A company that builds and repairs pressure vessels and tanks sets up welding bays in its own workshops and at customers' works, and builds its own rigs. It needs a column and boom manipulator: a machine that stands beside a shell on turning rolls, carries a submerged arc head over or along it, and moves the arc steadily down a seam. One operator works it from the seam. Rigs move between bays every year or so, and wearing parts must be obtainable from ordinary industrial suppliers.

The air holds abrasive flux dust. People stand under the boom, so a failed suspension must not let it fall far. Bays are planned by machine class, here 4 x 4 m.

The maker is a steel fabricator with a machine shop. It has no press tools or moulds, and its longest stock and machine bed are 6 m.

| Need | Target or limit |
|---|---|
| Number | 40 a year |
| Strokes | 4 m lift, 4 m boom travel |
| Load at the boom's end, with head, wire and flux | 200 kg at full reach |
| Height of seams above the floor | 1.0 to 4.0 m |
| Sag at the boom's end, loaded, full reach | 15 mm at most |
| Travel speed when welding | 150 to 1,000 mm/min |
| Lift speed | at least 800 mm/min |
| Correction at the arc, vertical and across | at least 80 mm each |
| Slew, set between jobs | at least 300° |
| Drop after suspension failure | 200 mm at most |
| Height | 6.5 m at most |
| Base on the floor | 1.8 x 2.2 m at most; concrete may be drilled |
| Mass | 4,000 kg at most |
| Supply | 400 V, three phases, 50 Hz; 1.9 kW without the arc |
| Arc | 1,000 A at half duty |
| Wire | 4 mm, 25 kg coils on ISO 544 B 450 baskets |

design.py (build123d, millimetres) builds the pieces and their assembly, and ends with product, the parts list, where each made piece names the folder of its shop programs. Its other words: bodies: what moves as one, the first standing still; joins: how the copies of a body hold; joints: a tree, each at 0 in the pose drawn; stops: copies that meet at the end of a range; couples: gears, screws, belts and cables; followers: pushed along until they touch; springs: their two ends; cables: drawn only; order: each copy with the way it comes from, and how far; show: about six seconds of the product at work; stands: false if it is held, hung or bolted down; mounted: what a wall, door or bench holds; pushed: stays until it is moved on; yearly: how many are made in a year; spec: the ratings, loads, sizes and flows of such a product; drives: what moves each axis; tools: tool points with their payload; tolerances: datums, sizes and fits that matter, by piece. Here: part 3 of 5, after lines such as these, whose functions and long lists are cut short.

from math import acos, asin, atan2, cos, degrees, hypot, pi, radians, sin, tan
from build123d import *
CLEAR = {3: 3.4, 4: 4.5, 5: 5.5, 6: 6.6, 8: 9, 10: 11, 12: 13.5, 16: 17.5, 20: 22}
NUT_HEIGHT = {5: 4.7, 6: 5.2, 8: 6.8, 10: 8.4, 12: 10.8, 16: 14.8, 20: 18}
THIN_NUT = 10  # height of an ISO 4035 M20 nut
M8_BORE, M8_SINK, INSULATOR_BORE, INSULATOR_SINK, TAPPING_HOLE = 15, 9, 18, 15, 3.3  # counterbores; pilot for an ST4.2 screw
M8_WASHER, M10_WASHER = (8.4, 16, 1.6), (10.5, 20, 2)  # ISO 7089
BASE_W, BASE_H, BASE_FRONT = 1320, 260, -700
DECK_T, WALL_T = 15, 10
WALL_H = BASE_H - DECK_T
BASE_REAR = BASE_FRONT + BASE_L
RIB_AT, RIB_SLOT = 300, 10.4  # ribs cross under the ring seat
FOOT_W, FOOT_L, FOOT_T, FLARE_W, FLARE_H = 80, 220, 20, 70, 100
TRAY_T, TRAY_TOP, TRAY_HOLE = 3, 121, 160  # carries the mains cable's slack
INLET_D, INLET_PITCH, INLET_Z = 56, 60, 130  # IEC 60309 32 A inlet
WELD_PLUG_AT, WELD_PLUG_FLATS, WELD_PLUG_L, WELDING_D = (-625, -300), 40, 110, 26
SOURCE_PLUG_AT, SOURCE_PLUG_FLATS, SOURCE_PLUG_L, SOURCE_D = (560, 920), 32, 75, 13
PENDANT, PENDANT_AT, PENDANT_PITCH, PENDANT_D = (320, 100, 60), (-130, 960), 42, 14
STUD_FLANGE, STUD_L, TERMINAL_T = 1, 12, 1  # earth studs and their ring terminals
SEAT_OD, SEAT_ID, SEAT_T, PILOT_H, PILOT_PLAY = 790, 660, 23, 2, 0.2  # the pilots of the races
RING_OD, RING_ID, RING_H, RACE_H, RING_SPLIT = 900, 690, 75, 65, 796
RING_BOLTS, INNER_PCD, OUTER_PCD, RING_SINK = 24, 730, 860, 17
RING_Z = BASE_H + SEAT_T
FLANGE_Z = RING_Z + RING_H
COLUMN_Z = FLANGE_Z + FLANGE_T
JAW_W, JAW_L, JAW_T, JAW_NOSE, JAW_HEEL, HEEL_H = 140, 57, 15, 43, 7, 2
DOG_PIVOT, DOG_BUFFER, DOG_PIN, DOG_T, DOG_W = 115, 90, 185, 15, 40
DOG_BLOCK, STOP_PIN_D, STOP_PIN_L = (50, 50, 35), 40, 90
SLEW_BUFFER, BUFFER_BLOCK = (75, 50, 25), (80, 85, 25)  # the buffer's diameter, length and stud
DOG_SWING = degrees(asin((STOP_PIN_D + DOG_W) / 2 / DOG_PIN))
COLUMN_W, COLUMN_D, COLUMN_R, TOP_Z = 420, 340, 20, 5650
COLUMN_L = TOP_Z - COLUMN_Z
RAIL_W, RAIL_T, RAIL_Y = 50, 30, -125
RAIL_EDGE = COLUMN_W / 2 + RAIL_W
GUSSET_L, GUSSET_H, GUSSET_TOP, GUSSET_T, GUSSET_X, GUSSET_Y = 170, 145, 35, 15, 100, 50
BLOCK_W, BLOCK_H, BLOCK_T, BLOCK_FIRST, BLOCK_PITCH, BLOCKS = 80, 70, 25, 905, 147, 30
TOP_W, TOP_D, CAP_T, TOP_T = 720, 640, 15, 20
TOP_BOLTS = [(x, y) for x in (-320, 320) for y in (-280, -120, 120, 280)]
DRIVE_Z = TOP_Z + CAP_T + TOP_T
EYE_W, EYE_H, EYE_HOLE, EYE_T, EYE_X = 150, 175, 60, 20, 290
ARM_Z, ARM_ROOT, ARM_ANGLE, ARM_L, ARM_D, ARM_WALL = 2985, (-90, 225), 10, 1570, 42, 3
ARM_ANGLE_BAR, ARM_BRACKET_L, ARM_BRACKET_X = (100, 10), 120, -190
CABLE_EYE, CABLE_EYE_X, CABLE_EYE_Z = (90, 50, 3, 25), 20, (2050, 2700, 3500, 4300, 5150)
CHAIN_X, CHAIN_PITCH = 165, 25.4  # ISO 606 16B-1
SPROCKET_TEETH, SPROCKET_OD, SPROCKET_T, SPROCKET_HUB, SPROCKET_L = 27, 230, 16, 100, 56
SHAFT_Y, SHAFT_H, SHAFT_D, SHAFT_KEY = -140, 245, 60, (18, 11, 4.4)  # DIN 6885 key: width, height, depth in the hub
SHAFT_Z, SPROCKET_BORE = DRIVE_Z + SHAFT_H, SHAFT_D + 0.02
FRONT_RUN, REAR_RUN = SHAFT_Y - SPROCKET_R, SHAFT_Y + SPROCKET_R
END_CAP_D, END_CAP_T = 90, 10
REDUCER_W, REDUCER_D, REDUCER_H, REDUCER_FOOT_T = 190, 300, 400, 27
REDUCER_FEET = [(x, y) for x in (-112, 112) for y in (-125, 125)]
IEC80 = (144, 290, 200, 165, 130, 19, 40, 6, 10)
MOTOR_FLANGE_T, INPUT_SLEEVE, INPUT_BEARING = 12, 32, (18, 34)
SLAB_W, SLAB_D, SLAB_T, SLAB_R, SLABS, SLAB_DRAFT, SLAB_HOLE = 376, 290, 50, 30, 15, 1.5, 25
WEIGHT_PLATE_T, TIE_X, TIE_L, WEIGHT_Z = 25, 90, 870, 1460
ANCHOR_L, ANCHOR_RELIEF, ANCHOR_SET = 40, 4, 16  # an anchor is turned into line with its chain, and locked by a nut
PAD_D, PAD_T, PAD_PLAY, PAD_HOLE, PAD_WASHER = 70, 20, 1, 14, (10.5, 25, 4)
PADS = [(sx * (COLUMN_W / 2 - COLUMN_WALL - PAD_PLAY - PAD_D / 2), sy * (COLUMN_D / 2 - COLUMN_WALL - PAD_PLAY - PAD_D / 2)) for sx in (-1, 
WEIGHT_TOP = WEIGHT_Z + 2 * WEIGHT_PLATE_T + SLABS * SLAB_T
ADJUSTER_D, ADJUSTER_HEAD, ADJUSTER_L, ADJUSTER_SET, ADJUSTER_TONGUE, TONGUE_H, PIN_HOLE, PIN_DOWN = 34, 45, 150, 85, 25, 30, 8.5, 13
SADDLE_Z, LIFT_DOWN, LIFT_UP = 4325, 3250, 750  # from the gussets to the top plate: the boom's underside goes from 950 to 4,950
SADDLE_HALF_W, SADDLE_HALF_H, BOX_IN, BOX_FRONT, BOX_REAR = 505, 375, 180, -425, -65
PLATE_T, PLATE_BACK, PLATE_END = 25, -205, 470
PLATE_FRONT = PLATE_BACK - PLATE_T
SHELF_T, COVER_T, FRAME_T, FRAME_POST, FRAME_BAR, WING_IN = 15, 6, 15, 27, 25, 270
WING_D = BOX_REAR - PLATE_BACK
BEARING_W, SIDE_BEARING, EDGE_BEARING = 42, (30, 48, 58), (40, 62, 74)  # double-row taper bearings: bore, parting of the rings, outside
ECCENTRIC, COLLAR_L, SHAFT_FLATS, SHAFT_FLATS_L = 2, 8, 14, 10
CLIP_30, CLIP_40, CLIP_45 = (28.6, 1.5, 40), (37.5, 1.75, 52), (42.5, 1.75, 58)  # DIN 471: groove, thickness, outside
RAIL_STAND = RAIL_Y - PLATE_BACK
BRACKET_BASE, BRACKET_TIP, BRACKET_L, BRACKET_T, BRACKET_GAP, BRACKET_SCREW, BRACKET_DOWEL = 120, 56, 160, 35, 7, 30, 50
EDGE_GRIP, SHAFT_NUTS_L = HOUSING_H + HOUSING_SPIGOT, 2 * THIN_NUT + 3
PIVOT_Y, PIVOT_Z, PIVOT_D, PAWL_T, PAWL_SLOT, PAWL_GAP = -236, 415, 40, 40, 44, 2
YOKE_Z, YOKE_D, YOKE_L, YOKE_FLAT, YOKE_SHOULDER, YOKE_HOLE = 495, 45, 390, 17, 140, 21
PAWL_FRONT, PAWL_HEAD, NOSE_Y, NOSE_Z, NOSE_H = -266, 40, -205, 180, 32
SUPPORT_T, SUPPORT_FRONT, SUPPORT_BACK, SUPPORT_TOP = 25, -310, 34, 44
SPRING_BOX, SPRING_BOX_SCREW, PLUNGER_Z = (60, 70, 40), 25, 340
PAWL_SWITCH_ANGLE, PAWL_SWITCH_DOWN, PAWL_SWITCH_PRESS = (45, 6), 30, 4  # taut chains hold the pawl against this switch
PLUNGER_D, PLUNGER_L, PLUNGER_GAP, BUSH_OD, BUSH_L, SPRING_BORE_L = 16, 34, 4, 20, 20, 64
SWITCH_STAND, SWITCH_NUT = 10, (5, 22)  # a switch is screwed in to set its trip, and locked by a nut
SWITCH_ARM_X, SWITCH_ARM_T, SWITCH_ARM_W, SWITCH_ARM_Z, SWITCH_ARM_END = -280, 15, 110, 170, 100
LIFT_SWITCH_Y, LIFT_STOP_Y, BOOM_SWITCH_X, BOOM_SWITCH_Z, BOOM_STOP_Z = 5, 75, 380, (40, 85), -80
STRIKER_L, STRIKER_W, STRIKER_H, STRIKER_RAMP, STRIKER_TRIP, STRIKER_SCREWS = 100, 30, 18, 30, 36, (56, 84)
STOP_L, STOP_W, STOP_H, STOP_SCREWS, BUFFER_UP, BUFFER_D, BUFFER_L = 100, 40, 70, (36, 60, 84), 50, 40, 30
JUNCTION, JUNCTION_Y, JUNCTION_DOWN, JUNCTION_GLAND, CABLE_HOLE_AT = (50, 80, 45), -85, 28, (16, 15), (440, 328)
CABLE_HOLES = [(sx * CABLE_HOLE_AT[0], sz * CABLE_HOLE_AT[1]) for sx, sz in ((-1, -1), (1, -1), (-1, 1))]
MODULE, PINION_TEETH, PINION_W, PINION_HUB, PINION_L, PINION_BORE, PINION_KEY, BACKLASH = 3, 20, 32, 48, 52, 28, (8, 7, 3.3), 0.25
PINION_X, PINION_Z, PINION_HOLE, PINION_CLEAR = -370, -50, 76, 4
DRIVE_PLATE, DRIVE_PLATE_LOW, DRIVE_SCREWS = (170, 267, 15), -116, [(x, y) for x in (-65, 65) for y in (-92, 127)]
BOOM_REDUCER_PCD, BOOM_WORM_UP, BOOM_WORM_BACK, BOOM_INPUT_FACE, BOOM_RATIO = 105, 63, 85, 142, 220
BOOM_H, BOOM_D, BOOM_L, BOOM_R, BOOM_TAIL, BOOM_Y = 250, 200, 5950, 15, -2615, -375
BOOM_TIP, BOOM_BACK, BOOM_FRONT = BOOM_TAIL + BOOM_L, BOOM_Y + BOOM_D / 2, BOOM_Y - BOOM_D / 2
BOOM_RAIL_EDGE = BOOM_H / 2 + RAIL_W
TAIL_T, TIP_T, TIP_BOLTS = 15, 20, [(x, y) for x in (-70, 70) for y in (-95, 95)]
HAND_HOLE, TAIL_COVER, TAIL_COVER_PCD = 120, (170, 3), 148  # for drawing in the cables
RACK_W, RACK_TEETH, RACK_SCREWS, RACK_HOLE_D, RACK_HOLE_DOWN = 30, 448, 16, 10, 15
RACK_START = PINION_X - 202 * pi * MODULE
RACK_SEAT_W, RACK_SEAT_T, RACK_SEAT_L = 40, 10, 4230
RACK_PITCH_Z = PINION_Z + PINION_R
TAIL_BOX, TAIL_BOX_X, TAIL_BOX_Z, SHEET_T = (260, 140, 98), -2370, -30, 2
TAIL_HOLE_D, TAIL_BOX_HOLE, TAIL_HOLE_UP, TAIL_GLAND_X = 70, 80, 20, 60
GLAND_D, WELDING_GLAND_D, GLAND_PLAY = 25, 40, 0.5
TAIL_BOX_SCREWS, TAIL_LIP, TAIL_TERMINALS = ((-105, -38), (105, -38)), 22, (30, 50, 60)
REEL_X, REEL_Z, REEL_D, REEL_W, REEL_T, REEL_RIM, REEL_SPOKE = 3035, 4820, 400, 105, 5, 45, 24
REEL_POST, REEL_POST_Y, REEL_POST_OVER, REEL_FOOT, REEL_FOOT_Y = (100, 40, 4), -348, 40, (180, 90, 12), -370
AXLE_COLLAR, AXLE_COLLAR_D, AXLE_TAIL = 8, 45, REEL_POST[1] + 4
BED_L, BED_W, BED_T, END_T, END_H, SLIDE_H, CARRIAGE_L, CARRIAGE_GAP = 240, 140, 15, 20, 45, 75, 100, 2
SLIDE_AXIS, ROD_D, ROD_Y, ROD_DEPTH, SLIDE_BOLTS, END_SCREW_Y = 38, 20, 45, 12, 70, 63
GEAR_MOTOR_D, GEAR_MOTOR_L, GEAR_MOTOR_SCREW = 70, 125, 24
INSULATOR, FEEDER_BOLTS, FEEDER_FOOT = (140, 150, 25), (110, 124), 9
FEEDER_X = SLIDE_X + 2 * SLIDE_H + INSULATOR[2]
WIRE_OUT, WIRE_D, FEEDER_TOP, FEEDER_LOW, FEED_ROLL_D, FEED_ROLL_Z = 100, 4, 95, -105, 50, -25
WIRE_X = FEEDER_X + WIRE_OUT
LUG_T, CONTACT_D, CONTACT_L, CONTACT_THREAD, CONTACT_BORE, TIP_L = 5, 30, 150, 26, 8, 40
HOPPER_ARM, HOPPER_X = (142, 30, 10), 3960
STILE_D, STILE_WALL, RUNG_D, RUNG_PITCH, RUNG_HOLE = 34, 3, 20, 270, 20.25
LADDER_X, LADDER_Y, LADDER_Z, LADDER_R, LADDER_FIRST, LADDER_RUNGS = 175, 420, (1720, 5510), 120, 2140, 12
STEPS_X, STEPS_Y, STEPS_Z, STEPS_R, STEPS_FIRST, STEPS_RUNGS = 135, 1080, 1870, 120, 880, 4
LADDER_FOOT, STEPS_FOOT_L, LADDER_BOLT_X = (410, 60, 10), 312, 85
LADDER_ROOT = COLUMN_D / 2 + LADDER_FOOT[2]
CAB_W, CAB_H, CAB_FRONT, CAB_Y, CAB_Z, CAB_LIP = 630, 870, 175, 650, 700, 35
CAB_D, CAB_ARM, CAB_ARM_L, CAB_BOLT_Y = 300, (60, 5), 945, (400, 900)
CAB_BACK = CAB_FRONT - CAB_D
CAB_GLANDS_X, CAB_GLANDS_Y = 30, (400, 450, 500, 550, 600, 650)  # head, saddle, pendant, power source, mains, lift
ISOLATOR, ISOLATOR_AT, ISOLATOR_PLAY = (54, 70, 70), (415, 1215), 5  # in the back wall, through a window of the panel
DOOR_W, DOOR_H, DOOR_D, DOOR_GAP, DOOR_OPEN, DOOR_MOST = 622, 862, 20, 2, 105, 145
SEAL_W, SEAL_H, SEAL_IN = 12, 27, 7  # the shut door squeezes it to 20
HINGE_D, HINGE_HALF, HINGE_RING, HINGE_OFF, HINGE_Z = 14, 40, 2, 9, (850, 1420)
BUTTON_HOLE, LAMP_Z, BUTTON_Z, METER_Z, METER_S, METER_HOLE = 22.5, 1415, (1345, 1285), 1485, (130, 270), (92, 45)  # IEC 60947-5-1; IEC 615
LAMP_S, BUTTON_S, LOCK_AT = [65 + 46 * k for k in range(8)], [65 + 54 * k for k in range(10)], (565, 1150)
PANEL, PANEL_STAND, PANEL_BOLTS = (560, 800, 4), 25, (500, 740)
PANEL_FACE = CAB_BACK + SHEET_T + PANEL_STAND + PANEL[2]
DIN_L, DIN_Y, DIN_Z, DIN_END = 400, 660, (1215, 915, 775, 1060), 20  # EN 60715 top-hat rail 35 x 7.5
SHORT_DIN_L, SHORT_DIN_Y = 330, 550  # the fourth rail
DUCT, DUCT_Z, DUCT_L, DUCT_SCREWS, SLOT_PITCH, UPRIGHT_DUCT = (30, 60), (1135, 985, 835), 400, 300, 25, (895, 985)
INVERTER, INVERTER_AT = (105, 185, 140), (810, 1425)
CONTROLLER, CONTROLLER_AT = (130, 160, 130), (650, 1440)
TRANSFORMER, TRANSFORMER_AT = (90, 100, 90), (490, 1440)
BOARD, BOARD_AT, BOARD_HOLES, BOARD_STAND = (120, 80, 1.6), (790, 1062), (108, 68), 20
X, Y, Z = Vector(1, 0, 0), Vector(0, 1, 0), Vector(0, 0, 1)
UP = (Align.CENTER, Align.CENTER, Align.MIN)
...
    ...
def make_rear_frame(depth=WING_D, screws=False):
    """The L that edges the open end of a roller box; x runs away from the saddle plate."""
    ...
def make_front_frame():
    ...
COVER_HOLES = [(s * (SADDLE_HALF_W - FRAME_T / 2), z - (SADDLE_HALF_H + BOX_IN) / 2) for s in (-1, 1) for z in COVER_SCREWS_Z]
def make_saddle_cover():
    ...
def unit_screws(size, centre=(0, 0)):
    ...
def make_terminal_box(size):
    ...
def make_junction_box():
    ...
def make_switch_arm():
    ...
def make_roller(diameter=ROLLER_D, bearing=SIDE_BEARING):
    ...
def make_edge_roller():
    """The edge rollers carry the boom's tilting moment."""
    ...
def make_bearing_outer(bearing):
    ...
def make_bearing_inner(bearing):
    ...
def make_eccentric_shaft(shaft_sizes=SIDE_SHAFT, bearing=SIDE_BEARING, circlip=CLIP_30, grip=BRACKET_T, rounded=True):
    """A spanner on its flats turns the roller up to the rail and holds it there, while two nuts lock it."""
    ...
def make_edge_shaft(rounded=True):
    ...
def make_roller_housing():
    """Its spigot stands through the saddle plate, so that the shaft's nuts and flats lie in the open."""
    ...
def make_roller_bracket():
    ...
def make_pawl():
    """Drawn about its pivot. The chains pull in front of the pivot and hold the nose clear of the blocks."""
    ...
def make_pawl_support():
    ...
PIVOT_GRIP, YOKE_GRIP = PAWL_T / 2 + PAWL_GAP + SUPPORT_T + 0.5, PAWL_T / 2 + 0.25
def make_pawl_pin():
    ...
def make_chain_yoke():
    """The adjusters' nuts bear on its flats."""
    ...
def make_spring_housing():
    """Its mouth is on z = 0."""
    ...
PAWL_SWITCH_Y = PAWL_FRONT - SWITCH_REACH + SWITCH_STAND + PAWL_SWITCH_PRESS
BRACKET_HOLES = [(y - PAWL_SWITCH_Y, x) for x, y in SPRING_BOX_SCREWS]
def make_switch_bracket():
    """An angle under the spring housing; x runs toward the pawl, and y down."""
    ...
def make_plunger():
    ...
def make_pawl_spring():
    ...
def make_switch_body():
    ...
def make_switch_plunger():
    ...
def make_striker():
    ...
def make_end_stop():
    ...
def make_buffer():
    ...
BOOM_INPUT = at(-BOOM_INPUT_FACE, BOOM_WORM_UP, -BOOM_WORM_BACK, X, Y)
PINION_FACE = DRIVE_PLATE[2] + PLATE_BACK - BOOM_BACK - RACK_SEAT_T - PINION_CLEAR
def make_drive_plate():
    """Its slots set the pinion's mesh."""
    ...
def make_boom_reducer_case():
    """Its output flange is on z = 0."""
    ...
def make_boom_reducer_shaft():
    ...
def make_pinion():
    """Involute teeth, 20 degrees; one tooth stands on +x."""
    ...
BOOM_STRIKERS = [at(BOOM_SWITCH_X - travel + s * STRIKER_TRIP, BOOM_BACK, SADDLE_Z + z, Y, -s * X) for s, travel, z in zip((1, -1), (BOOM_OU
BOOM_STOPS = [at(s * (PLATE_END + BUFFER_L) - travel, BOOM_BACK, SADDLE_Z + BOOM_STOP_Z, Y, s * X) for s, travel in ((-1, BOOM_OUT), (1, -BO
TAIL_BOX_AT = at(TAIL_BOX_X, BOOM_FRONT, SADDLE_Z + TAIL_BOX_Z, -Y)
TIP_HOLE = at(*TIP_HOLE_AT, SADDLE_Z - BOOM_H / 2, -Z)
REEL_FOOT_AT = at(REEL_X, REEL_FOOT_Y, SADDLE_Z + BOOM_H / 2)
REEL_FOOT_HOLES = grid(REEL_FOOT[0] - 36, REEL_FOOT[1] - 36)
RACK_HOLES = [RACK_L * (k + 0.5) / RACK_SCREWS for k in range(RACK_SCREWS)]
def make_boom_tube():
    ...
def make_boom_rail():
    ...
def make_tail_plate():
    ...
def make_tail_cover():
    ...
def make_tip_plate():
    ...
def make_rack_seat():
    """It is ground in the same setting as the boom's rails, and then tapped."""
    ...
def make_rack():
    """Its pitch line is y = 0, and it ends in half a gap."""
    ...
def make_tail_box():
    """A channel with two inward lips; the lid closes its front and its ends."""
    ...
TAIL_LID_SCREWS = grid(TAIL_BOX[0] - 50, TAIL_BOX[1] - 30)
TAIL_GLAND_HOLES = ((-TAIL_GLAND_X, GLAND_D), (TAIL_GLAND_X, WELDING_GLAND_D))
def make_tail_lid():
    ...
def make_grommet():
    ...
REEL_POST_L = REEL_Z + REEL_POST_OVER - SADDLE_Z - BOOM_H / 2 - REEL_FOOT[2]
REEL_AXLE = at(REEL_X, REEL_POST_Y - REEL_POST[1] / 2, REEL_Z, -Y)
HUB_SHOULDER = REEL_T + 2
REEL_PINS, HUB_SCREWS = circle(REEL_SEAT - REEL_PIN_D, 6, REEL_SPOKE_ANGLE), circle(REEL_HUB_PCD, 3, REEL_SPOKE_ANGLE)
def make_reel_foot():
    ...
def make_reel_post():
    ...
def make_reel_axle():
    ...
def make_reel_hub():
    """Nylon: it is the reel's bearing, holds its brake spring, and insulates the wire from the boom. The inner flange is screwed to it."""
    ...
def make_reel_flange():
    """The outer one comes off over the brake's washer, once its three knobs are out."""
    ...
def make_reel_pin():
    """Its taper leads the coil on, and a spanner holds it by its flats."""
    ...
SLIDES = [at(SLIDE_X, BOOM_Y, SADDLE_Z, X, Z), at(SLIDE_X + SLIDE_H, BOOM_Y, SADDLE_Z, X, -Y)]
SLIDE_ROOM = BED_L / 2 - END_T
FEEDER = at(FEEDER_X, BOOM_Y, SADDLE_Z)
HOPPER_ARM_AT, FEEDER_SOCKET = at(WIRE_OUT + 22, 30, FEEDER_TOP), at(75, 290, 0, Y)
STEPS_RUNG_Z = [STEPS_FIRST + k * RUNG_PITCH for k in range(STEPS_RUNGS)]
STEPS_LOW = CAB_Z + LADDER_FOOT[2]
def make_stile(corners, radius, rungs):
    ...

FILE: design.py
def make_steps_stile():
    """It reaches over the cabinet and stands on the cabinet's arms."""
    return make_stile([(LADDER_ROOT, STEPS_Z), (STEPS_Y, STEPS_Z), (STEPS_Y, STEPS_LOW)], STEPS_R, STEPS_RUNG_Z)


def make_ladder_rung(half=LADDER_X):
    with BuildPart() as rung:
        rod(RUNG_D, 0, 2 * half + STILE_D)
    return rung.part


def make_steps_rung():
    return make_ladder_rung(STEPS_X)


def make_ladder_foot(length=LADDER_FOOT[0]):
    with BuildPart() as foot:
        Box(length, *LADDER_FOOT[1:], align=UP)
        with Locations((-LADDER_BOLT_X, 0), (LADDER_BOLT_X, 0)):
            Hole(CLEAR[10] / 2)
    return foot.part


def make_steps_foot():
    """Short enough to pass between the ladder's stiles."""
    return make_ladder_foot(STEPS_FOOT_L)


# ================================================================ cabinet
CAB_MID = CAB_Z + CAB_H / 2
CABINET = at(CAB_BACK, CAB_Y, CAB_MID, X)
CAB_FLOOR = at(CAB_BACK, CAB_Y, CAB_Z, Z, -Y)
ISOLATOR_HOLE = (ISOLATOR_AT[0] - CAB_Y, ISOLATOR_AT[1] - CAB_MID)
CAB_BOLTS = [(s * LADDER_BOLT_X, y) for s in (-1, 1) for y in CAB_BOLT_Y]
HINGE_AT = (CAB_FRONT + DOOR_GAP, CAB_Y + CAB_W / 2 + HINGE_OFF)
DOOR_SWING = Pos(*HINGE_AT) * Rot(0, 0, DOOR_OPEN) * Pos(-HINGE_AT[0], -HINGE_AT[1])
DOOR = DOOR_SWING * at(CAB_FRONT + DOOR_GAP + DOOR_D, CAB_Y + DOOR_W / 2, CAB_MID, -X, -Y)
LAMPS, BUTTONS = [(s, LAMP_Z) for s in LAMP_S], [(s, z) for z in BUTTON_Z for s in BUTTON_S]


def on_door(s, z, depth=SHEET_T):
    """A place on the door, looking out; depth counts in from the outer face."""
    return DOOR * at(s, z - CAB_MID, depth, -Z)


def on_panel(y, z, height=0, right=Y):
    return at(PANEL_FACE + height, y, z, X, right)


def make_cabinet_shell():
    t = SHEET_T / 2
    side = [(CAB_W / 2 - t, t), (CAB_W / 2 - t, CAB_D - t), (CAB_W / 2 - CAB_LIP, CAB_D - t)]
    with BuildPart() as shell:
        folded([(-x, z) for x, z in side[::-1]] + side, CAB_H - 2 * SHEET_T, Plane.XZ)
        with on(SHEET_T, grid(*PANEL_BOLTS)):
            drilled(CLEAR[6], SHEET_T)
        with on(SHEET_T, [ISOLATOR_HOLE]):
            drilled(BUTTON_HOLE, SHEET_T)
    return shell.part


def make_cabinet_roof(floor=False):
    with BuildPart() as roof:
        with BuildSketch():
            with Locations((0, CAB_D / 2)):
                RectangleRounded(CAB_W, CAB_D, 2 * SHEET_T)
        extrude(amount=SHEET_T)
        if floor:
            with on(SHEET_T, [(CAB_Y - y, x - CAB_BACK) for x, y in CAB_BOLTS]):
                drilled(CLEAR[10], SHEET_T)
            with on(SHEET_T, [(CAB_Y - y, CAB_GLANDS_X - CAB_BACK) for y in CAB_GLANDS_Y]):
                drilled(GLAND_D + GLAND_PLAY, SHEET_T)
    return roof.part


def make_cabinet_floor():
    return make_cabinet_roof(floor=True)


def make_cabinet_lintel():
    """Above and below the opening, it closes the frame that the door's seal lies on."""
    with BuildPart() as lintel:
        Box(CAB_W - 2 * CAB_LIP, CAB_LIP - SHEET_T, SHEET_T, align=UP)
    return lintel.part


def make_door_seal():
    width, height = DOOR_W - 2 * SEAL_IN, DOOR_H - 2 * SEAL_IN
    with BuildPart() as seal:
        with BuildSketch():
            RectangleRounded(width, height, SEAL_W + 8)
            RectangleRounded(width - 2 * SEAL_W, height - 2 * SEAL_W, 8, mode=Mode.SUBTRACT)
        extrude(amount=SEAL_H)
    return seal.part


DOOR_NOTCH = 6


def make_cabinet_door():
    t = SHEET_T / 2
    with BuildPart() as door:
        folded([(t, DOOR_D), (t, t), (DOOR_W - t, t), (DOOR_W - t, DOOR_D)], DOOR_H - 2 * DOOR_NOTCH, Plane.XZ)
        folded([(t - DOOR_H / 2, DOOR_D), (t - DOOR_H / 2, t), (DOOR_H / 2 - t, t), (DOOR_H / 2 - t, DOOR_D)], DOOR_W - 2 * DOOR_NOTCH, Plane.YZ.offset(DOOR_W / 2))
        with on(SHEET_T, [(s, z - CAB_MID) for s, z in (*LAMPS, *BUTTONS, LOCK_AT)]):
            drilled(BUTTON_HOLE, SHEET_T)
        with on(SHEET_T, [(s, METER_Z - CAB_MID) for s in METER_S]):
            Box(*METER_HOLE, SHEET_T, align=DOWN, mode=Mode.SUBTRACT)
    return door.part


def lug(diameter, bore, start, sweep_angle, low, high):
    """The stop lug of the lock."""
    with BuildSketch(Plane.XZ.rotated((0, 0, start))) as section:
        outline((bore / 2, low), (diameter / 2, low), (diameter / 2, high), (bore / 2, high))
    revolve(section.sketch, Axis.Z, sweep_angle)


def make_hinge_pin_half():
    with BuildPart() as half:
        rod(HINGE_D, -HINGE_HALF, 0)
        rod(8, 0, 28)
        rod(HINGE_D - 1, 0, HINGE_RING)
        block(-26, -3, -HINGE_OFF, -3, -HINGE_HALF, 0)
    return half.part


def make_hinge_eye_half():
    with BuildPart() as half:
        rod(HINGE_D, HINGE_RING, HINGE_HALF)
        block(3, 15, -HINGE_OFF - (CAB_W - DOOR_W) / 2, -3, HINGE_RING, HINGE_HALF)
        rod(8.06, 0, 30, mode=Mode.SUBTRACT)
    return half.part


def make_lock_housing():
    with BuildPart() as housing:
        rod(22, 0, 10)
        rod(28, -18, 0)
        lug(28, 16, 0, 90, -22, -18)
        Hole(12.06 / 2)
    return housing.part


def make_lock_cam():
    """Only a double-bit key turns it."""
    with BuildPart() as cam:
        rod(12, -22.2, 10.05)
        rod(16, 10.05, 16)
        rod(13, 11, 16, mode=Mode.SUBTRACT)
        rod(5, 11, 16)
        block(-1, 1, -5, 5, 11, 14)
        rod(28, -25.2, -22.2)
        block(-9, 9, 0, 36, -25.2, -22.2)
        lug(28, 16, 180, 180, -22.2, -18.2)
    return cam.part


def make_push_button():
    """Also the lamps: a contact block behind the door, on a threaded neck."""
    with BuildPart() as button:
        Box(28, 28, 16, align=DOWN)
        with Locations((0, 0, -16)):
            Box(20, 34, 24, align=DOWN)
        rod(22, 0, 10)
        rod(19, 10, 14)
    return button.part


def make_bezel():
    with BuildPart() as bezel:
        turned((22, 0), (29, 0), (29, 8), (26, 11), (22, 11))
    return bezel.part


def make_stop_head():
    with BuildPart() as head:
        turned((22, 0), (29, 0), (29, 16), (40, 18), (40, 26), (28, 32), (0, 33), (0, 13), (22, 13))
    return head.part


def make_isolator():
    """Its threaded neck goes through the cabinet's wall."""
    width, height, depth = ISOLATOR
    with BuildPart() as isolator:
        Box(*ISOLATOR, align=DOWN)
        rod(22, 0, 10)
        with Locations(*[at(k * width / 3, s * (height / 2 - 9), -depth, -Z) for k in (-1, 0, 1) for s in (-1, 1)]):
            drilled(7, 6)
    return isolator.part


def make_isolator_handle():
    """Its grip takes a padlock."""
    with BuildPart() as handle:
        turned((22, 0), (64, 0), (64, 12), (58, 16), (0, 16), (0, 11), (22, 11))
        block(-7, 7, -28, 28, 16, 36)
        rod(8, -7, 7, at(0, 16, 26, X), Mode.SUBTRACT)
    return handle.part


def make_meter():
    width, height = METER_HOLE
    with BuildPart() as meter:
        Box(96, 48, 5, align=UP)
        Box(width - 0.4, height - 0.4, 60, align=DOWN)
        with BuildSketch(Plane.XZ):
            outline((width / 2 + 0.5, -SHEET_T), (width / 2 - 1, -10), (1 - width / 2, -10), (-width / 2 - 0.5, -SHEET_T))
        extrude(amount=6, both=True)
        with Locations((0, 0, 5)):
            Box(76, 26, 1, align=DOWN, mode=Mode.SUBTRACT)
    return meter.part


UNIT_SCREWS = [p for size, centre in ((INVERTER, INVERTER_AT), (CONTROLLER, CONTROLLER_AT), (TRANSFORMER, TRANSFORMER_AT)) for p in unit_screws(size, centre)]
RAILS = [*[(DIN_Y, z, DIN_L) for z in DIN_Z[:3]], (SHORT_DIN_Y, DIN_Z[3], SHORT_DIN_L)]
RAIL_SCREWS = [(y + s * (length / 2 - DIN_END), z) for y, z, length in RAILS for s in (-1, 1)]
DUCTS = [*[on_panel(DIN_Y, z) for z in DUCT_Z], on_panel(*UPRIGHT_DUCT, right=Z)]
DUCT_FIXINGS = [duct * Pos(s * DUCT_SCREWS / 2, 0, 2) for duct in DUCTS for s in (-1, 1)]
PANEL_SCREWS = UNIT_SCREWS + RAIL_SCREWS + [(place.position.Y, place.position.Z) for place in DUCT_FIXINGS]
BOARD_POSTS = [(BOARD_AT[0] + y, BOARD_AT[1] + z) for y, z in grid(*BOARD_HOLES)]
EARTH_AT = (420, 775)


def make_mounting_panel():
    def local(points):
        return Locations(*[(y - CAB_Y, z - CAB_MID) for y, z in points])
    with BuildPart() as panel:
        with BuildSketch():
            RectangleRounded(*PANEL[:2], 6)
            with Locations(ISOLATOR_HOLE):
                RectangleRounded(ISOLATOR[0] + 2 * ISOLATOR_PLAY, ISOLATOR[1] + 2 * ISOLATOR_PLAY, 4, mode=Mode.SUBTRACT)
        extrude(amount=PANEL[2])
        with Locations(*grid(*PANEL_BOLTS)):
            Hole(CLEAR[6] / 2)
        with local(PANEL_SCREWS):
            Hole(4 / 2)
        with local(BOARD_POSTS):
            Hole(3 / 2)
        with local([EARTH_AT]):
            Hole(CLEAR[5] / 2)
    return panel.part


def make_board_post():
    with BuildPart() as post:
        hexagon(5.5, 0, BOARD_STAND)
        rod(3, -6, 0)
        rod(3, BOARD_STAND - 8, BOARD_STAND, mode=Mode.SUBTRACT)
    return post.part


def make_relay_board():
    with BuildPart() as board:
        Box(*BOARD, align=UP)
        with Locations(*grid(*BOARD_HOLES)):
            Hole(3.2 / 2)
    return board.part


def make_din_rail(length=DIN_L):
    side = [(12.5, 1), (12.5, 7.5), (17.5, 7.5), (17.5, 6.5), (13.5, 6.5), (13.5, 0)]
    with BuildPart() as rail:
        with BuildSketch(Plane.YZ):
            outline(*side, *[(-y, z) for y, z in side[::-1]])
        extrude(amount=length / 2, both=True)
        with Locations((DIN_END - length / 2, 0), (length / 2 - DIN_END, 0)):
            Hole(CLEAR[4] / 2)
    return rail.part


def make_din_device(width, height, depth, poles):
    """Switchgear that clips on a top-hat rail, with a terminal above and below each pole."""
    side = [(17.6, 7.5), (17.6, 6.45), (17, 6.45), (18.5, 3), (height / 2, 3), (height / 2, 0.65 * depth), (height / 4, 0.65 * depth), (height / 4, depth)]
    with BuildPart() as device:
        with BuildSketch(Plane.YZ):
            outline(*side, *[(-y, z) for y, z in side[::-1]])
        extrude(amount=width / 2, both=True)
        with Locations((0, 0, 0.65 * depth)):
            with GridLocations(width / poles, 0.75 * height, poles, 2):
                drilled(min(7, 0.6 * width / poles), 6)
        with Locations((0, 0, depth)):
            Box(0.7 * width, height / 8, 5, align=UP)
    return device.part


def make_panel_unit(size):
    """An inverter or controller: a case with keypad, knob and vents, on a foot with two screws."""
    width, height, depth = size
    with BuildPart() as unit:
        Box(width, height, depth, align=UP)
        fillet(unit.edges().filter_by(Axis.Z), 5)
        Box(width - 20, height + 26, 3, align=UP)
        with Locations((0, height / 5, depth)):
            Box(0.65 * width, 0.4 * height, 4, align=UP)
            Cylinder(11, 16, align=UP)
        with Locations((0, -height / 4, depth)):
            with GridLocations(1, 12, 1, 4):
                Box(0.7 * width, 4, 3, align=DOWN, mode=Mode.SUBTRACT)
        with on(3, unit_screws(size)):
            drilled(CLEAR[4], 3)
    return unit.part


def make_transformer():
    width, height, depth = TRANSFORMER
    with BuildPart() as transformer:
        with Locations((0, 0, 3)):
            Box(0.6 * width, height, depth - 20, align=UP)
        fillet(transformer.edges().filter_by(Axis.Y), 10)
        Box(width, height / 2, depth, align=UP)
        Box(width - 20, height + 26, 3, align=UP)
        with on(3, unit_screws(TRANSFORMER)):
            drilled(CLEAR[4], 3)
    return transformer.part


def make_duct():
    width, height = DUCT
    with BuildPart() as duct:
        Box(DUCT_L, width, height, align=UP)
        with Locations((0, 0, height)):
            Box(DUCT_L, width + 1.2, 2, align=DOWN)
            Box(DUCT_L, width - 3, height - 2, align=DOWN, mode=Mode.SUBTRACT)
        with Locations((0, 0, 14)):
            with GridLocations(SLOT_PITCH, 1, 15, 1):
                Box(10, width + 2, height - 22, align=UP, mode=Mode.SUBTRACT)
        with on(2, [(-DUCT_SCREWS / 2, 0), (DUCT_SCREWS / 2, 0)]):
            drilled(CLEAR[4], 2)
    return duct.part


def make_duct_cover():
    half = DUCT[0] / 2
    side = [(half + 0.65, 0), (half + 0.65, -2.05), (half + 0.1, -2.05), (half + 1, -6), (half + 2, -6), (half + 2, 1.5)]
    with BuildPart() as cover:
        with BuildSketch(Plane.YZ):
            outline(*side, *[(-y, z) for y, z in side[::-1]])
        extrude(amount=DUCT_L / 2, both=True)
    return cover.part


# ================================================================ places
FEET = [(sx, y) for sx in (-1, 1) for y in (BASE_FRONT + WALL_T + FOOT_L / 2, BASE_REAR - WALL_T - FOOT_L / 2)]
DOG = at(0, DOG_PIVOT, BASE_H, Z, Y)
DOG_TOP = DOG * Pos(0, 0, DOG_BLOCK[2])
SLEW_BUFFERS = [DOG_TOP * Rot(0, 0, s * DOG_SWING) * at(DOG_BUFFER, s * (DOG_W / 2 + SLEW_BUFFER[1]), DOG_T / 2, -s * Y) for s in (-1, 1)]
RIB_GLAND = at(0, RIB_AT + WALL_T / 2, INLET_Z, Y)
GUSSETS = [at(x, s * COLUMN_D / 2, COLUMN_Z, s * X, s * Y) * Pos(0, 0, -GUSSET_T / 2) for s in (-1, 1) for x in (-GUSSET_X, GUSSET_X)]
GUSSETS += [at(s * COLUMN_W / 2, GUSSET_Y, COLUMN_Z, -s * Y, s * X) * Pos(0, 0, -GUSSET_T / 2) for s in (-1, 1)]
ARM_WAY = Vector(-cos(radians(ARM_ANGLE)), -sin(radians(ARM_ANGLE)), 0)
LIFT_REDUCER = at(0, SHAFT_Y, DRIVE_Z)
SPROCKETS = [at(s * (CHAIN_X - SPROCKET_T / 2), SHAFT_Y, SHAFT_Z, s * X, Y) for s in (-1, 1)]
BOOM_DRIVE = at(PINION_X, PLATE_BACK + DRIVE_PLATE[2], SADDLE_Z + PINION_Z, -Y)
PINION = BOOM_DRIVE * at(0, 0, 0, Z, Y)
MOTOR_SCREWS = [[place * at(x, y, -MOTOR_FLANGE_T, -Z) for x, y in circle(IEC80[3], 4, 45)] for place in (LIFT_REDUCER * LIFT_INPUT, BOOM_DRIVE * BOOM_INPUT)]
WEIGHT_ENDS = [(WEIGHT_Z, -Z), (WEIGHT_TOP, Z)]
ROLLERS, EDGE_ROLLERS = [[shaft * Pos(ECCENTRIC, 0) for shaft in shafts] for shafts in (ROLLER_SHAFTS, EDGE_SHAFTS)]
SHAFT_NUT_SEATS = [shaft * at(0, 0, -grip, -Z) for shafts, grip in ((ROLLER_SHAFTS, BRACKET_T), (EDGE_SHAFTS, EDGE_GRIP)) for shaft in shafts]
PAWL = at(0, PIVOT_Y, SADDLE_Z + PIVOT_Z, X)
YOKE = at(0, FRONT_RUN, SADDLE_Z + YOKE_Z, X)
ADJUSTER_Z = SADDLE_Z + YOKE_Z + ADJUSTER_SET
CHAIN_LINKS = [at(s * CHAIN_X, y, z + ADJUSTER_HEAD - PIN_DOWN, X, Z) for y, z in ((FRONT_RUN, ADJUSTER_Z), (REAR_RUN, WEIGHT_TOP + ANCHOR_SET)) for s in (-1, 1)]
SPRING_MOUTH = at(0, PAWL_FRONT - PLUNGER_GAP, SADDLE_Z + PLUNGER_Z, Y, -X)

SWITCH_SEATS = [at(SWITCH_ARM_X, LIFT_SWITCH_Y, SADDLE_Z + s * SWITCH_ARM_Z, X, Z) for s in (-1, 1)] + [at(BOOM_SWITCH_X, PLATE_BACK, SADDLE_Z + z, -Y) for z in BOOM_SWITCH_Z]
SWITCH_BRACKET = at(0, PAWL_SWITCH_Y, SADDLE_Z + PLUNGER_Z - SPRING_BOX[2] / 2, -X, Y)
SWITCH_SEATS += [SWITCH_BRACKET * at(0, PAWL_SWITCH_DOWN, 0, X, Z)]
SWITCH_PRESSED = (0, 0, 0, 0, PAWL_SWITCH_PRESS)
SWITCHES = [seat * Pos(0, 0, -SWITCH_STAND) for seat in SWITCH_SEATS]
STRIKERS, STOPS = LIFT_STRIKERS + BOOM_STRIKERS, LIFT_STOPS + BOOM_STOPS
COVERS = [at(0, BOX_FRONT + COVER_T, SADDLE_Z + s * (SADDLE_HALF_H + BOX_IN) / 2, -Y, s * X) for s in (-1, 1)]
RACK = at(RACK_START, BOOM_BACK + RACK_SEAT_T, SADDLE_Z + RACK_PITCH_Z, Y)
TIP_FACE, TAIL_FACE = at(BOOM_TIP + TIP_T, BOOM_Y, SADDLE_Z, X), at(BOOM_TAIL - TAIL_T, BOOM_Y, SADDLE_Z, -X)
REEL = REEL_AXLE * Pos(0, 0, AXLE_COLLAR)
SLIDE_ENDS = [slide * at(s * SLIDE_ROOM, 0, SLIDE_AXIS, -s * X, -s * Y) for slide in SLIDES for s in (-1, 1)]
SLIDE_SCREWS = [slide * at(0, 0, SLIDE_AXIS, X, Z) for slide in SLIDES]
MOTOR_PLUGS = [*[screw * Pos(0, 0, BED_L / 2 + GEAR_MOTOR_L) for screw in SLIDE_SCREWS], FEEDER * FEEDER_SOCKET]
INSULATOR_AT = at(FEEDER_X - INSULATOR[2], BOOM_Y, SADDLE_Z, X)
INSULATOR_SEATS = [INSULATOR_AT * Pos(x, y, INSULATOR[2] - INSULATOR_SINK) for x, y in grid(SLIDE_BOLTS, SLIDE_BOLTS)]
TORCH = at(WIRE_X, BOOM_Y, SADDLE_Z + FEEDER_LOW - LUG_T)
NOZZLE = TORCH * Pos(0, 0, -70)
HOPPER = at(HOPPER_X, BOOM_Y, SADDLE_Z + FEEDER_TOP + HOPPER_ARM[2])
GUIDE = at(WIRE_X, BOOM_Y, SADDLE_Z + FEEDER_TOP - 20)
TAIL_GLANDS = [TAIL_BOX_AT * at(x, -TAIL_BOX[1] / 2, TAIL_BOX[2] / 2, -Y) for x, _ in TAIL_GLAND_HOLES]
TERMINALS_AT = TAIL_BOX_AT * at(-TAIL_GLAND_X, TAIL_HOLE_UP, SHEET_T, Z, Y)
JUNCTION_AT = at(SWITCH_ARM_X, JUNCTION_Y, SADDLE_Z - SWITCH_ARM_Z - JUNCTION_DOWN, -X, Z)
TAIL_LID = TAIL_BOX_AT * at(0, 0, TAIL_BOX[2], -Z)
GLANDS = [*[at(CAB_GLANDS_X, y, CAB_Z, -Z) for y in CAB_GLANDS_Y], TAIL_GLANDS[0], RIB_GLAND]
CABLE_BUSHES = [*[at(*ARM_ROOT, ARM_Z, ARM_WAY, Z) * end for end in (at(up=-Z), at(z=ARM_L))], SUPPLY_HOLE, at(0, 0, FLANGE_Z - PILOT_H, -Z), at(0, 0, BASE_H),
                *[at(x, PLATE_BACK, SADDLE_Z + z, Y) for x, z in CABLE_HOLES]]
WELD_PLUG, SOURCE_PLUG = at(*WELD_PLUG_AT, BASE_H + WELD_PLUG_FLATS / 2, Y), at(*SOURCE_PLUG_AT, BASE_H + SOURCE_PLUG_FLATS / 2, Y)
# Earth studs on the base, the column's arm, both sides of the cabinet's floor and the door; the wire leaves along x
BONDS = [at(-120, BASE_REAR - WALL_T, INLET_Z, -Y, X), at(LADDER_BOLT_X + CAB_ARM[0] / 2, 330, CAB_Z - 35, X, Y), at(145, 480, CAB_Z, -Z, -Y), at(100, 450, CAB_Z + SHEET_T, Z, Y), DOOR * at(110, 830 - CAB_MID, SHEET_T, Z, -X)]
RING_TERMINALS = [bond * Pos(0, 0, STUD_FLANGE) for bond in BONDS]
RED_BUTTONS, GREEN_BUTTONS, STOP_BUTTON = BUTTONS[0:-1:2], BUTTONS[1:-1:2], BUTTONS[-1]
SWITCHGEAR = {  # width, height, depth, poles; places along the rail, and the rail
    "Head contactor": ((45, 78, 95, 4), [520], 0), "Breaker": ((54, 82, 75, 3), [580], 0), "Control breaker": ((54, 82, 75, 3), [638, 696], 0),
    "Phase relay": ((23, 80, 90, 3), [742], 0), "Power supply": ((60, 100, 110, 4), [792], 0),
    "Contactor": ((45, 78, 95, 4), [640, 690, 740], 1), "Overload relay": ((45, 78, 85, 3), [792], 1),
    "Terminal strip": ((200, 50, 48, 32), [600], 2), "Door terminals": ((140, 62, 62, 26), [780], 2), "Control terminals": ((320, 50, 48, 64), [SHORT_DIN_Y], 3)}


def switchgear(name):
    sizes, places, rail = SWITCHGEAR[name]
    return copies(make_din_device(*sizes), [on_panel(y, DIN_Z[rail]) for y in places])


def copies(piece, places):
    return [place * piece for place in places]


if __name__ == "__main__":
    base_wall_y = (BASE_FRONT + WALL_T, BASE_REAR)
    assembly = Compound(children=[
        # ---- base
        at(0, 0, WALL_H) * make_deck(),  # Deck-1
        at(0, base_wall_y[0], 0, -Y) * make_front_wall(),  # Front wall-1
        at(0, base_wall_y[1], 0, -Y) * make_rear_wall(),  # Rear wall-1
        *copies(make_side_wall(), [at(x, 0, 0, X) for x in (-BASE_W / 2, BASE_W / 2 - WALL_T)]),  # Side wall
        *copies(make_long_rib(), [at(s * RIB_AT - WALL_T / 2, 0, 0, X) for s in (-1, 1)]),  # Long rib
        *copies(make_cross_rib(), [at(0, s * RIB_AT + WALL_T / 2, 0, -Y) for s in (-1, 1)]),  # Cross rib
        at(0, 0, TRAY_TOP - TRAY_T) * make_cable_tray(),  # Cable tray-1
        *copies(make_foot(), [at(sx * (BASE_W + FOOT_W) / 2, y, 0) for sx, y in FEET]),  # Foot
        *copies(make_foot_gusset(), [at(sx * BASE_W / 2, y + (1 if y < 0 else -1) * (FOOT_L + WALL_T) / 2, 0, -sx * Y, sx * X) * Pos(0, 0, -WALL_T / 2) for sx, y in FEET]),  # Foot gusset
        at(0, 0, BASE_H) * make_ring_seat(),  # Ring seat-1
        DOG * make_dog_block(),  # Dog block-1
        DOG_TOP * make_slew_dog(),  # Slew dog-1
        DOG_TOP * make_shoulder_screw(),  # Shoulder screw-1
        *copies(make_buffer_block(), SLEW_BUFFERS),  # Buffer block
        *copies(make_slew_buffer(), SLEW_BUFFERS),  # Slew buffer
        at(0, BASE_REAR, INLET_Z, Y) * make_supply_inlet(),  # Supply inlet-1
        *copies(make_cap_screw(5, 16), [at(x, BASE_REAR + 6, INLET_Z + z, Y) for x, z in grid(INLET_PITCH, INLET_PITCH)]),  # Inlet screw
        WELD_PLUG * make_welding_plug(),  # Welding plug-1
        SOURCE_PLUG * make_source_plug(),  # Source plug-1
        at(*PENDANT_AT, BASE_H) * make_pendant(),  # Pendant-1
        *copies(make_bonding_stud(), BONDS),  # Bonding stud
        *copies(make_ring_terminal(), RING_TERMINALS),  # Ring terminal
        *copies(make_nut(6), [place * Pos(0, 0, TERMINAL_T) for place in RING_TERMINALS]),  # Bonding nut
        at(0, 0, RING_Z) * make_inner_race(),  # Inner race-1
        at(0, 0, RING_Z) * make_outer_race(),  # Outer race-1
        *copies(make_cap_screw(16, 70), [at(x, y, RING_Z + RACE_H - RING_SINK) for x, y in circle(INNER_PCD, RING_BOLTS)]),  # Ring screw
        *copies(make_clamp_post(), [Pos(0, 0, BASE_H) * place for place in POST_PLACES]),  # Clamp post
        *copies(make_nut(16), [place * at(0, 0, WALL_H, -Z) for place in POST_PLACES]),  # Post nut
        *copies(make_clamp_strap(), [Pos(0, 0, COLUMN_Z) * place for place in CLAMP_PLACES]),  # Clamp strap
        *copies(make_hex_bolt(12, 35), [Pos(0, 0, COLUMN_Z + JAW_T) * place for place in POST_PLACES]),  # Clamp bolt
        # ---- column
        at(0, 0, FLANGE_Z) * make_foot_flange(),  # Foot flange-1
        at(*STOP_PIN_AT, COLUMN_Z - STOP_PIN_L) * make_stop_pin(),  # Stop pin-1
        at(*KEY_HOLE, COLUMN_Z) * make_flange_plug(),  # Flange plug-1
        *copies(make_hex_bolt(16, 50), [at(x, y, COLUMN_Z) for x, y in circle(OUTER_PCD, RING_BOLTS, 7.5)]),  # Flange bolt
        at(0, 0, COLUMN_Z) * make_column_tube(),  # Column tube-1
        *copies(make_column_rail(), [at(s * (RAIL_EDGE - RAIL_W / 2), RAIL_Y, COLUMN_Z + COLUMN_L / 2) for s in (-1, 1)]),  # Column rail
        *copies(make_column_gusset(), GUSSETS),  # Column gusset
        *copies(make_arrest_block(), [at(0, -(COLUMN_D + BLOCK_T) / 2, BLOCK_FIRST + k * BLOCK_PITCH - BLOCK_H / 2) for k in range(BLOCKS)]),  # Arrest block
        at(0, 0, TOP_Z) * make_column_cap(),  # Column cap-1
        at(ARM_BRACKET_X, COLUMN_D / 2, ARM_Z - ARM_D / 2, X, -Z) * make_arm_bracket(),  # Arm bracket-1
        at(*ARM_ROOT, ARM_Z, ARM_WAY, Z) * make_cable_arm(),  # Cable arm-1
        *copies(make_cable_bush(), CABLE_BUSHES),  # Cable bush
        *copies(make_cable_eye(), [at(CABLE_EYE_X, (COLUMN_D + CABLE_EYE[1]) / 2, z) for z in CABLE_EYE_Z]),  # Cable eye
        *copies(make_cabinet_arm(), [at(s * LADDER_BOLT_X, COLUMN_D / 2, CAB_Z, Y) for s in (-1, 1)]),  # Cabinet arm
        # ---- lift drive
        at(0, 0, TOP_Z + CAP_T) * make_top_plate(),  # Top plate-1
        *copies(make_lifting_eye(), [at(s * EYE_X - EYE_T / 2, 0, DRIVE_Z, X) for s in (-1, 1)]),  # Lifting eye
        *copies(make_hex_bolt(12, 35), [at(x, y, DRIVE_Z) for x, y in TOP_BOLTS]),  # Top bolt
        LIFT_REDUCER * make_lift_reducer_case(),  # Lift reducer case-1
        LIFT_REDUCER * LIFT_OUTPUT * make_lift_reducer_shaft(),  # Lift reducer shaft-1
        LIFT_REDUCER * LIFT_WORM * make_lift_reducer_worm(),  # Lift reducer worm-1
        LIFT_REDUCER * LIFT_INPUT * make_input_worm(IEC80, INPUT_SLEEVE, 34, 170),  # Lift reducer input-1
        *copies(make_cap_screw(16, 45), [LIFT_REDUCER * Pos(x, y, REDUCER_FOOT_T) for x, y in REDUCER_FEET]),  # Reducer screw
        LIFT_REDUCER * LIFT_INPUT * make_motor_stator(IEC80),  # Lift motor stator-1
        LIFT_REDUCER * LIFT_INPUT * make_motor_rotor(IEC80),  # Lift motor rotor-1
        *copies(make_cap_screw(10, 25), MOTOR_SCREWS[0]),  # Lift motor screw
        *copies(make_sprocket(), SPROCKETS),  # Sprocket
        *copies(make_sprocket_cap(), [place * Pos(0, 0, SPROCKET_L) for place in SPROCKETS]),  # Sprocket cap
        *copies(make_hex_bolt(16, 35), [place * Pos(0, 0, SPROCKET_L + END_CAP_T) for place in SPROCKETS]),  # Sprocket bolt, thread lock
        # ---- counterweight
        *copies(make_weight_plate(), [at(0, 0, z) for z in (WEIGHT_Z, WEIGHT_TOP - WEIGHT_PLATE_T)]),  # Weight plate
        *copies(make_weight_slab(), [at(0, 0, WEIGHT_Z + WEIGHT_PLATE_T + k * SLAB_T) for k in range(SLABS)]),  # Weight slab
        *copies(make_pin(20, -TIE_L, 0), [at(s * TIE_X, 0, (WEIGHT_Z + WEIGHT_TOP + TIE_L) / 2) for s in (-1, 1)]),  # Tie rod
        *copies(make_nut(20), [at(s * TIE_X, 0, z, up) for z, up in WEIGHT_ENDS for s in (-1, 1)]),  # Tie nut
        *copies(make_nut(20, THIN_NUT), [at(s * TIE_X, 0, z, up) * Pos(0, 0, NUT_HEIGHT[20]) for z, up in WEIGHT_ENDS for s in (-1, 1)]),  # Tie lock nut
        *copies(make_guide_pad(), [at(x, y, z, up) for z, up in WEIGHT_ENDS for x, y in PADS]),  # Guide pad
        *copies(make_ring(*PAD_WASHER), [at(x, y, z, up) * Pos(0, 0, PAD_T) for z, up in WEIGHT_ENDS for x, y in PADS]),  # Pad washer
        *copies(make_cap_screw(10, 40), [at(x, y, z, up) * Pos(0, 0, PAD_T + PAD_WASHER[2]) for z, up in WEIGHT_ENDS for x, y in PADS]),  # Pad screw, thread lock
        *copies(make_chain_anchor(), [at(s * CHAIN_X, REAR_RUN, WEIGHT_TOP + ANCHOR_SET) for s in (-1, 1)]),  # Chain anchor
        *copies(make_nut(20, THIN_NUT), [at(s * CHAIN_X, REAR_RUN, WEIGHT_TOP) for s in (-1, 1)]),  # Anchor lock nut
        # ---- saddle
        SADDLE_PLATE * make_saddle_plate(),  # Saddle plate-1
        at(0, 0, SADDLE_Z - SADDLE_HALF_H) * make_lower_shelf(),  # Lower shelf-1
        at(0, 0, SADDLE_Z + SADDLE_HALF_H - SHELF_T) * make_upper_shelf(),  # Upper shelf-1
        *copies(make_rear_wing(), [at(sx * (SADDLE_HALF_W + WING_IN) / 2, PLATE_BACK + WING_D / 2, SADDLE_Z + sz * SADDLE_HALF_H, -sz * Z) for sx, sz in CORNERS]),  # Rear wing
        *copies(make_front_frame(), [at(sx * (SADDLE_HALF_W - FRAME_T / 2), PLATE_FRONT, SADDLE_Z + sz * (SADDLE_HALF_H - SHELF_T), sz * X, -Y) for sx, sz in CORNERS]),  # Front frame
        *copies(make_rear_frame(), [at(sx * (SADDLE_HALF_W - FRAME_T / 2), PLATE_BACK, SADDLE_Z + sz * (SADDLE_HALF_H - SHELF_T), -sz * X, Y) for sx, sz in CORNERS]),  # Rear frame
        *copies(make_switch_arm(), [at(SWITCH_ARM_X, 0, SADDLE_Z + s * SWITCH_ARM_Z, X) for s in (-1, 1)]),  # Switch arm
        *copies(make_saddle_cover(), COVERS),  # Saddle cover
        *copies(make_sunk_screw(6, 16), [cover * Pos(x, y, COVER_T) for cover in COVERS for x, y in COVER_HOLES]),  # Cover screw
        *copies(make_roller_housing(), HOUSINGS),  # Roller housing
        *copies(make_cap_screw(12, 35), HOUSING_SCREWS),  # Housing screw
        *copies(make_roller_bracket(), BRACKETS),  # Roller bracket
        *copies(make_cap_screw(12, 45), BRACKET_SCREWS),  # Bracket screw
        *copies(make_pin(8, 0, 40), BRACKET_DOWELS),  # Bracket dowel
        *copies(make_eccentric_shaft(), ROLLER_SHAFTS),  # Eccentric shaft
        *copies(make_roller(), ROLLERS),  # Roller
        *copies(make_bearing_outer(SIDE_BEARING), [place * Pos(0, 0, COLLAR_L) for place in ROLLERS]),  # Roller bearing outer
        *copies(make_bearing_inner(SIDE_BEARING), [place * Pos(0, 0, COLLAR_L) for place in ROLLERS]),  # Roller bearing inner
        *copies(make_circlip(*CLIP_30), [place * Pos(0, 0, COLLAR_L + BEARING_W) for place in ROLLERS]),  # Roller circlip
        *copies(make_edge_shaft(), EDGE_SHAFTS),  # Edge shaft
        *copies(make_edge_roller(), EDGE_ROLLERS),  # Edge roller
        *copies(make_bearing_outer(EDGE_BEARING), [place * Pos(0, 0, COLLAR_L) for place in EDGE_ROLLERS]),  # Edge bearing outer
        *copies(make_bearing_inner(EDGE_BEARING), [place * Pos(0, 0, COLLAR_L) for place in EDGE_ROLLERS]),  # Edge bearing inner
        *copies(make_circlip(*CLIP_40), [place * Pos(0, 0, COLLAR_L + BEARING_W) for place in EDGE_ROLLERS]),  # Edge circlip
        *copies(make_nut(20, THIN_NUT), [seat * Pos(0, 0, k * THIN_NUT) for seat in SHAFT_NUT_SEATS for k in (0, 1)]),  # Roller nut
        # ---- anti-fall device
        *copies(make_pawl_support(), [PAWL * Pos(0, 0, s * (PAWL_T / 2 + PAWL_GAP + SUPPORT_T / 2) - SUPPORT_T / 2) for s in (-1, 1)]),  # Pawl support
        PAWL * Pos(0, 0, -PAWL_T / 2) * make_pawl(),  # Pawl-1
        PAWL * make_pawl_pin(),  # Pawl pin-1
        *copies(make_ring(PIVOT_D + 0.1, 50, 1.5), [PAWL * at(0, 0, s * (PAWL_T / 2 + 0.25), s * Z) for s in (-1, 1)]),  # Pawl washer
        *copies(make_circlip(*CLIP_40), [PAWL * at(0, 0, s * PIVOT_GRIP, s * Z) for s in (-1, 1)]),  # Pin circlip
        YOKE * make_chain_yoke(),  # Chain yoke-1
        *copies(make_circlip(*CLIP_45), [YOKE * at(0, 0, s * YOKE_GRIP, s * Z) for s in (-1, 1)]),  # Yoke circlip
        at(0, FRONT_RUN, SADDLE_Z + YOKE_Z + (YOKE_D - 0.06) / 2 + 16) * make_set_screw(8, 16),  # Yoke set screw-1
        *copies(make_chain_adjuster(), [at(s * CHAIN_X, FRONT_RUN, ADJUSTER_Z) for s in (-1, 1)]),  # Chain adjuster
        *copies(make_chain_link(), CHAIN_LINKS),  # Chain link
        *copies(make_chain_link(closing=True), CHAIN_LINKS),  # Chain link plate
        *copies(make_nut(20), [at(s * CHAIN_X, FRONT_RUN, SADDLE_Z + YOKE_Z + k * YOKE_FLAT, k * Z) for k in (-1, 1) for s in (-1, 1)]),  # Adjuster nut
        SPRING_MOUTH * make_spring_housing(),  # Spring housing-1
        SPRING_MOUTH * Pos(0, 0, -BUSH_L) * make_ring(PLUNGER_D, BUSH_OD + 0.03, BUSH_L),  # Plunger bush-1
        SPRING_MOUTH * Pos(0, 0, PLUNGER_GAP) * make_plunger(),  # Plunger-1
        SPRING_MOUTH * Pos(0, 0, -SPRING_BORE_L) * make_pawl_spring(),  # Pawl spring-1
        SWITCH_BRACKET * make_switch_bracket(),  # Switch bracket-1
        *copies(make_cap_screw(8, 60), [SWITCH_BRACKET * at(x, PAWL_SWITCH_ANGLE[1], z, Y) for x, z in BRACKET_HOLES]),  # Spring housing screw
        # ---- limits
        *copies(make_switch_body(), SWITCHES),  # Limit switch body
        *copies(make_switch_plunger(), [place * Pos(0, 0, -pressed) for place, pressed in zip(SWITCHES, SWITCH_PRESSED)]),  # Limit switch plunger
        *copies(make_nut(16, *SWITCH_NUT), [seat * at(up=-Z) for seat in SWITCH_SEATS]),  # Switch nut
        JUNCTION_AT * make_junction_box(),  # Junction box-1
        *copies(make_striker(), STRIKERS),  # Striker
        *copies(make_sunk_screw(6, 25), [place * Pos(x, 0, STRIKER_H) for place in STRIKERS for x in STRIKER_SCREWS]),  # Striker screw
        *copies(make_end_stop(), STOPS),  # End stop
        *copies(make_cap_screw(8, 80), [place * Pos(x, 0, STOP_H) for place in STOPS for x in STOP_SCREWS]),  # End stop screw
        *copies(make_buffer(), [place * at(0, 0, BUFFER_UP, -X) for place in STOPS]),  # Buffer
        # ---- boom drive
        BOOM_DRIVE * make_drive_plate(),  # Drive plate-1
        *copies(make_ring(*M10_WASHER), [BOOM_DRIVE * at(x, y, 0, -Z) for x, y in DRIVE_SCREWS]),  # Drive washer
        *copies(make_cap_screw(10, 40), [BOOM_DRIVE * at(x, y, -2, -Z) for x, y in DRIVE_SCREWS]),  # Drive screw
        BOOM_DRIVE * make_boom_reducer_case(),  # Boom reducer case-1
        PINION * make_boom_reducer_shaft(),  # Boom reducer shaft-1
        BOOM_DRIVE * BOOM_INPUT * make_input_worm(IEC80, INPUT_SLEEVE, 26, 195),  # Boom reducer input-1
        *copies(make_sunk_screw(8, 30), [BOOM_DRIVE * Pos(x, y, DRIVE_PLATE[2]) for x, y in circle(BOOM_REDUCER_PCD, 4, 45)]),  # Boom reducer screw
        BOOM_DRIVE * BOOM_INPUT * make_motor_stator(IEC80),  # Boom motor stator-1
        BOOM_DRIVE * BOOM_INPUT * make_motor_rotor(IEC80),  # Boom motor rotor-1
        *copies(make_cap_screw(10, 25), MOTOR_SCREWS[1]),  # Boom motor screw
        PINION * Pos(0, 0, PINION_FACE - PINION_L) * make_pinion(),  # Pinion-1
        PINION * at(-PINION_BORE / 2 - 10, 0, PINION_FACE - PINION_L + 10, -X) * make_set_screw(8, 10),  # Pinion set screw, thread lock-1
        # ---- boom
        at(BOOM_TAIL, BOOM_Y, SADDLE_Z) * make_boom_tube(),  # Boom tube-1
        *copies(make_boom_rail(), [at(BOOM_TAIL + BOOM_L / 2, PLATE_FRONT - RAIL_STAND, SADDLE_Z + s * (BOOM_RAIL_EDGE - RAIL_W / 2), X, Z) for s in (-1, 1)]),  # Boom rail
        at(BOOM_TAIL - TAIL_T, BOOM_Y, SADDLE_Z, X) * make_tail_plate(),  # Tail plate-1
        TAIL_FACE * make_tail_cover(),  # Tail cover-1
        *copies(make_button_screw(6, 12), [TAIL_FACE * Pos(x, y, TAIL_COVER[1]) for x, y in circle(TAIL_COVER_PCD, 4, 45)]),  # Tail cover screw
        at(BOOM_TIP, BOOM_Y, SADDLE_Z, X) * make_tip_plate(),  # Tip plate-1
        at(RACK_START, BOOM_BACK, SADDLE_Z + RACK_PITCH_Z + RACK_HOLE_DOWN, Y) * make_rack_seat(),  # Rack seat-1
        RACK * make_rack(),  # Rack-1
        *copies(make_cap_screw(8, 30), [RACK * Pos(x, -RACK_HOLE_DOWN, RACK_W - M8_SINK) for x in RACK_HOLES]),  # Rack screw
        TAIL_BOX_AT * make_tail_box(),  # Tail box-1

        *copies(make_button_screw(6, 10), [TAIL_BOX_AT * Pos(x, y, SHEET_T) for x, y in TAIL_BOX_SCREWS]),  # Tail box screw
        TERMINALS_AT * make_terminal_box(TAIL_TERMINALS),  # Tail terminals-1
        *copies(make_cap_screw(4, 12), [place * Pos(x, y, 3) for place, size in ((JUNCTION_AT, JUNCTION), (TERMINALS_AT, TAIL_TERMINALS)) for x, y in unit_screws(size)]),  # Terminal screw
        TAIL_LID * make_tail_lid(),  # Tail lid-1
        *copies(make_tapping_screw(), [TAIL_LID * at(x, y, -SHEET_T, -Z) for x, y in TAIL_LID_SCREWS]),  # Tail lid screw
        TAIL_GLANDS[1] * make_gland(WELDING_GLAND_D, WELDING_D + 0.5),  # Gland M40-1
        TAIL_GLANDS[1] * at(0, 0, -SHEET_T, -Z) * make_nut(WELDING_GLAND_D, 6, 46),  # Lock nut M40-1
        *copies(make_grommet(), [TIP_HOLE, TAIL_BOX_AT * Pos(TAIL_GLAND_X, TAIL_HOLE_UP)]),  # Grommet
        # ---- wire reel
        REEL_FOOT_AT * make_reel_foot(),  # Reel foot-1
        *copies(make_cap_screw(8, 20), [REEL_FOOT_AT * Pos(x, y, REEL_FOOT[2]) for x, y in REEL_FOOT_HOLES]),  # Reel foot screw
        at(REEL_X, REEL_POST_Y, REEL_Z + REEL_POST_OVER - REEL_POST_L) * make_reel_post(),  # Reel post-1
        REEL_AXLE * make_reel_axle(),  # Reel axle-1
        REEL * make_reel_hub(),  # Reel hub-1
        *copies(make_reel_flange(), [REEL * Pos(0, 0, z) for z in (HUB_SHOULDER - REEL_T, HUB_SHOULDER + REEL_W)]),  # Reel flange
        *copies(make_reel_pin(), [REEL * Pos(x, y, HUB_SHOULDER) for x, y in REEL_PINS]),  # Reel pin
        *copies(make_button_screw(6, 20), [REEL * at(x, y, HUB_SHOULDER - REEL_T, -Z) for x, y in REEL_PINS]),  # Reel screw, thread lock
        *copies(make_button_screw(6, 20), [REEL * at(x, y, HUB_SHOULDER - REEL_T, -Z) for x, y in HUB_SCREWS]),  # Hub screw
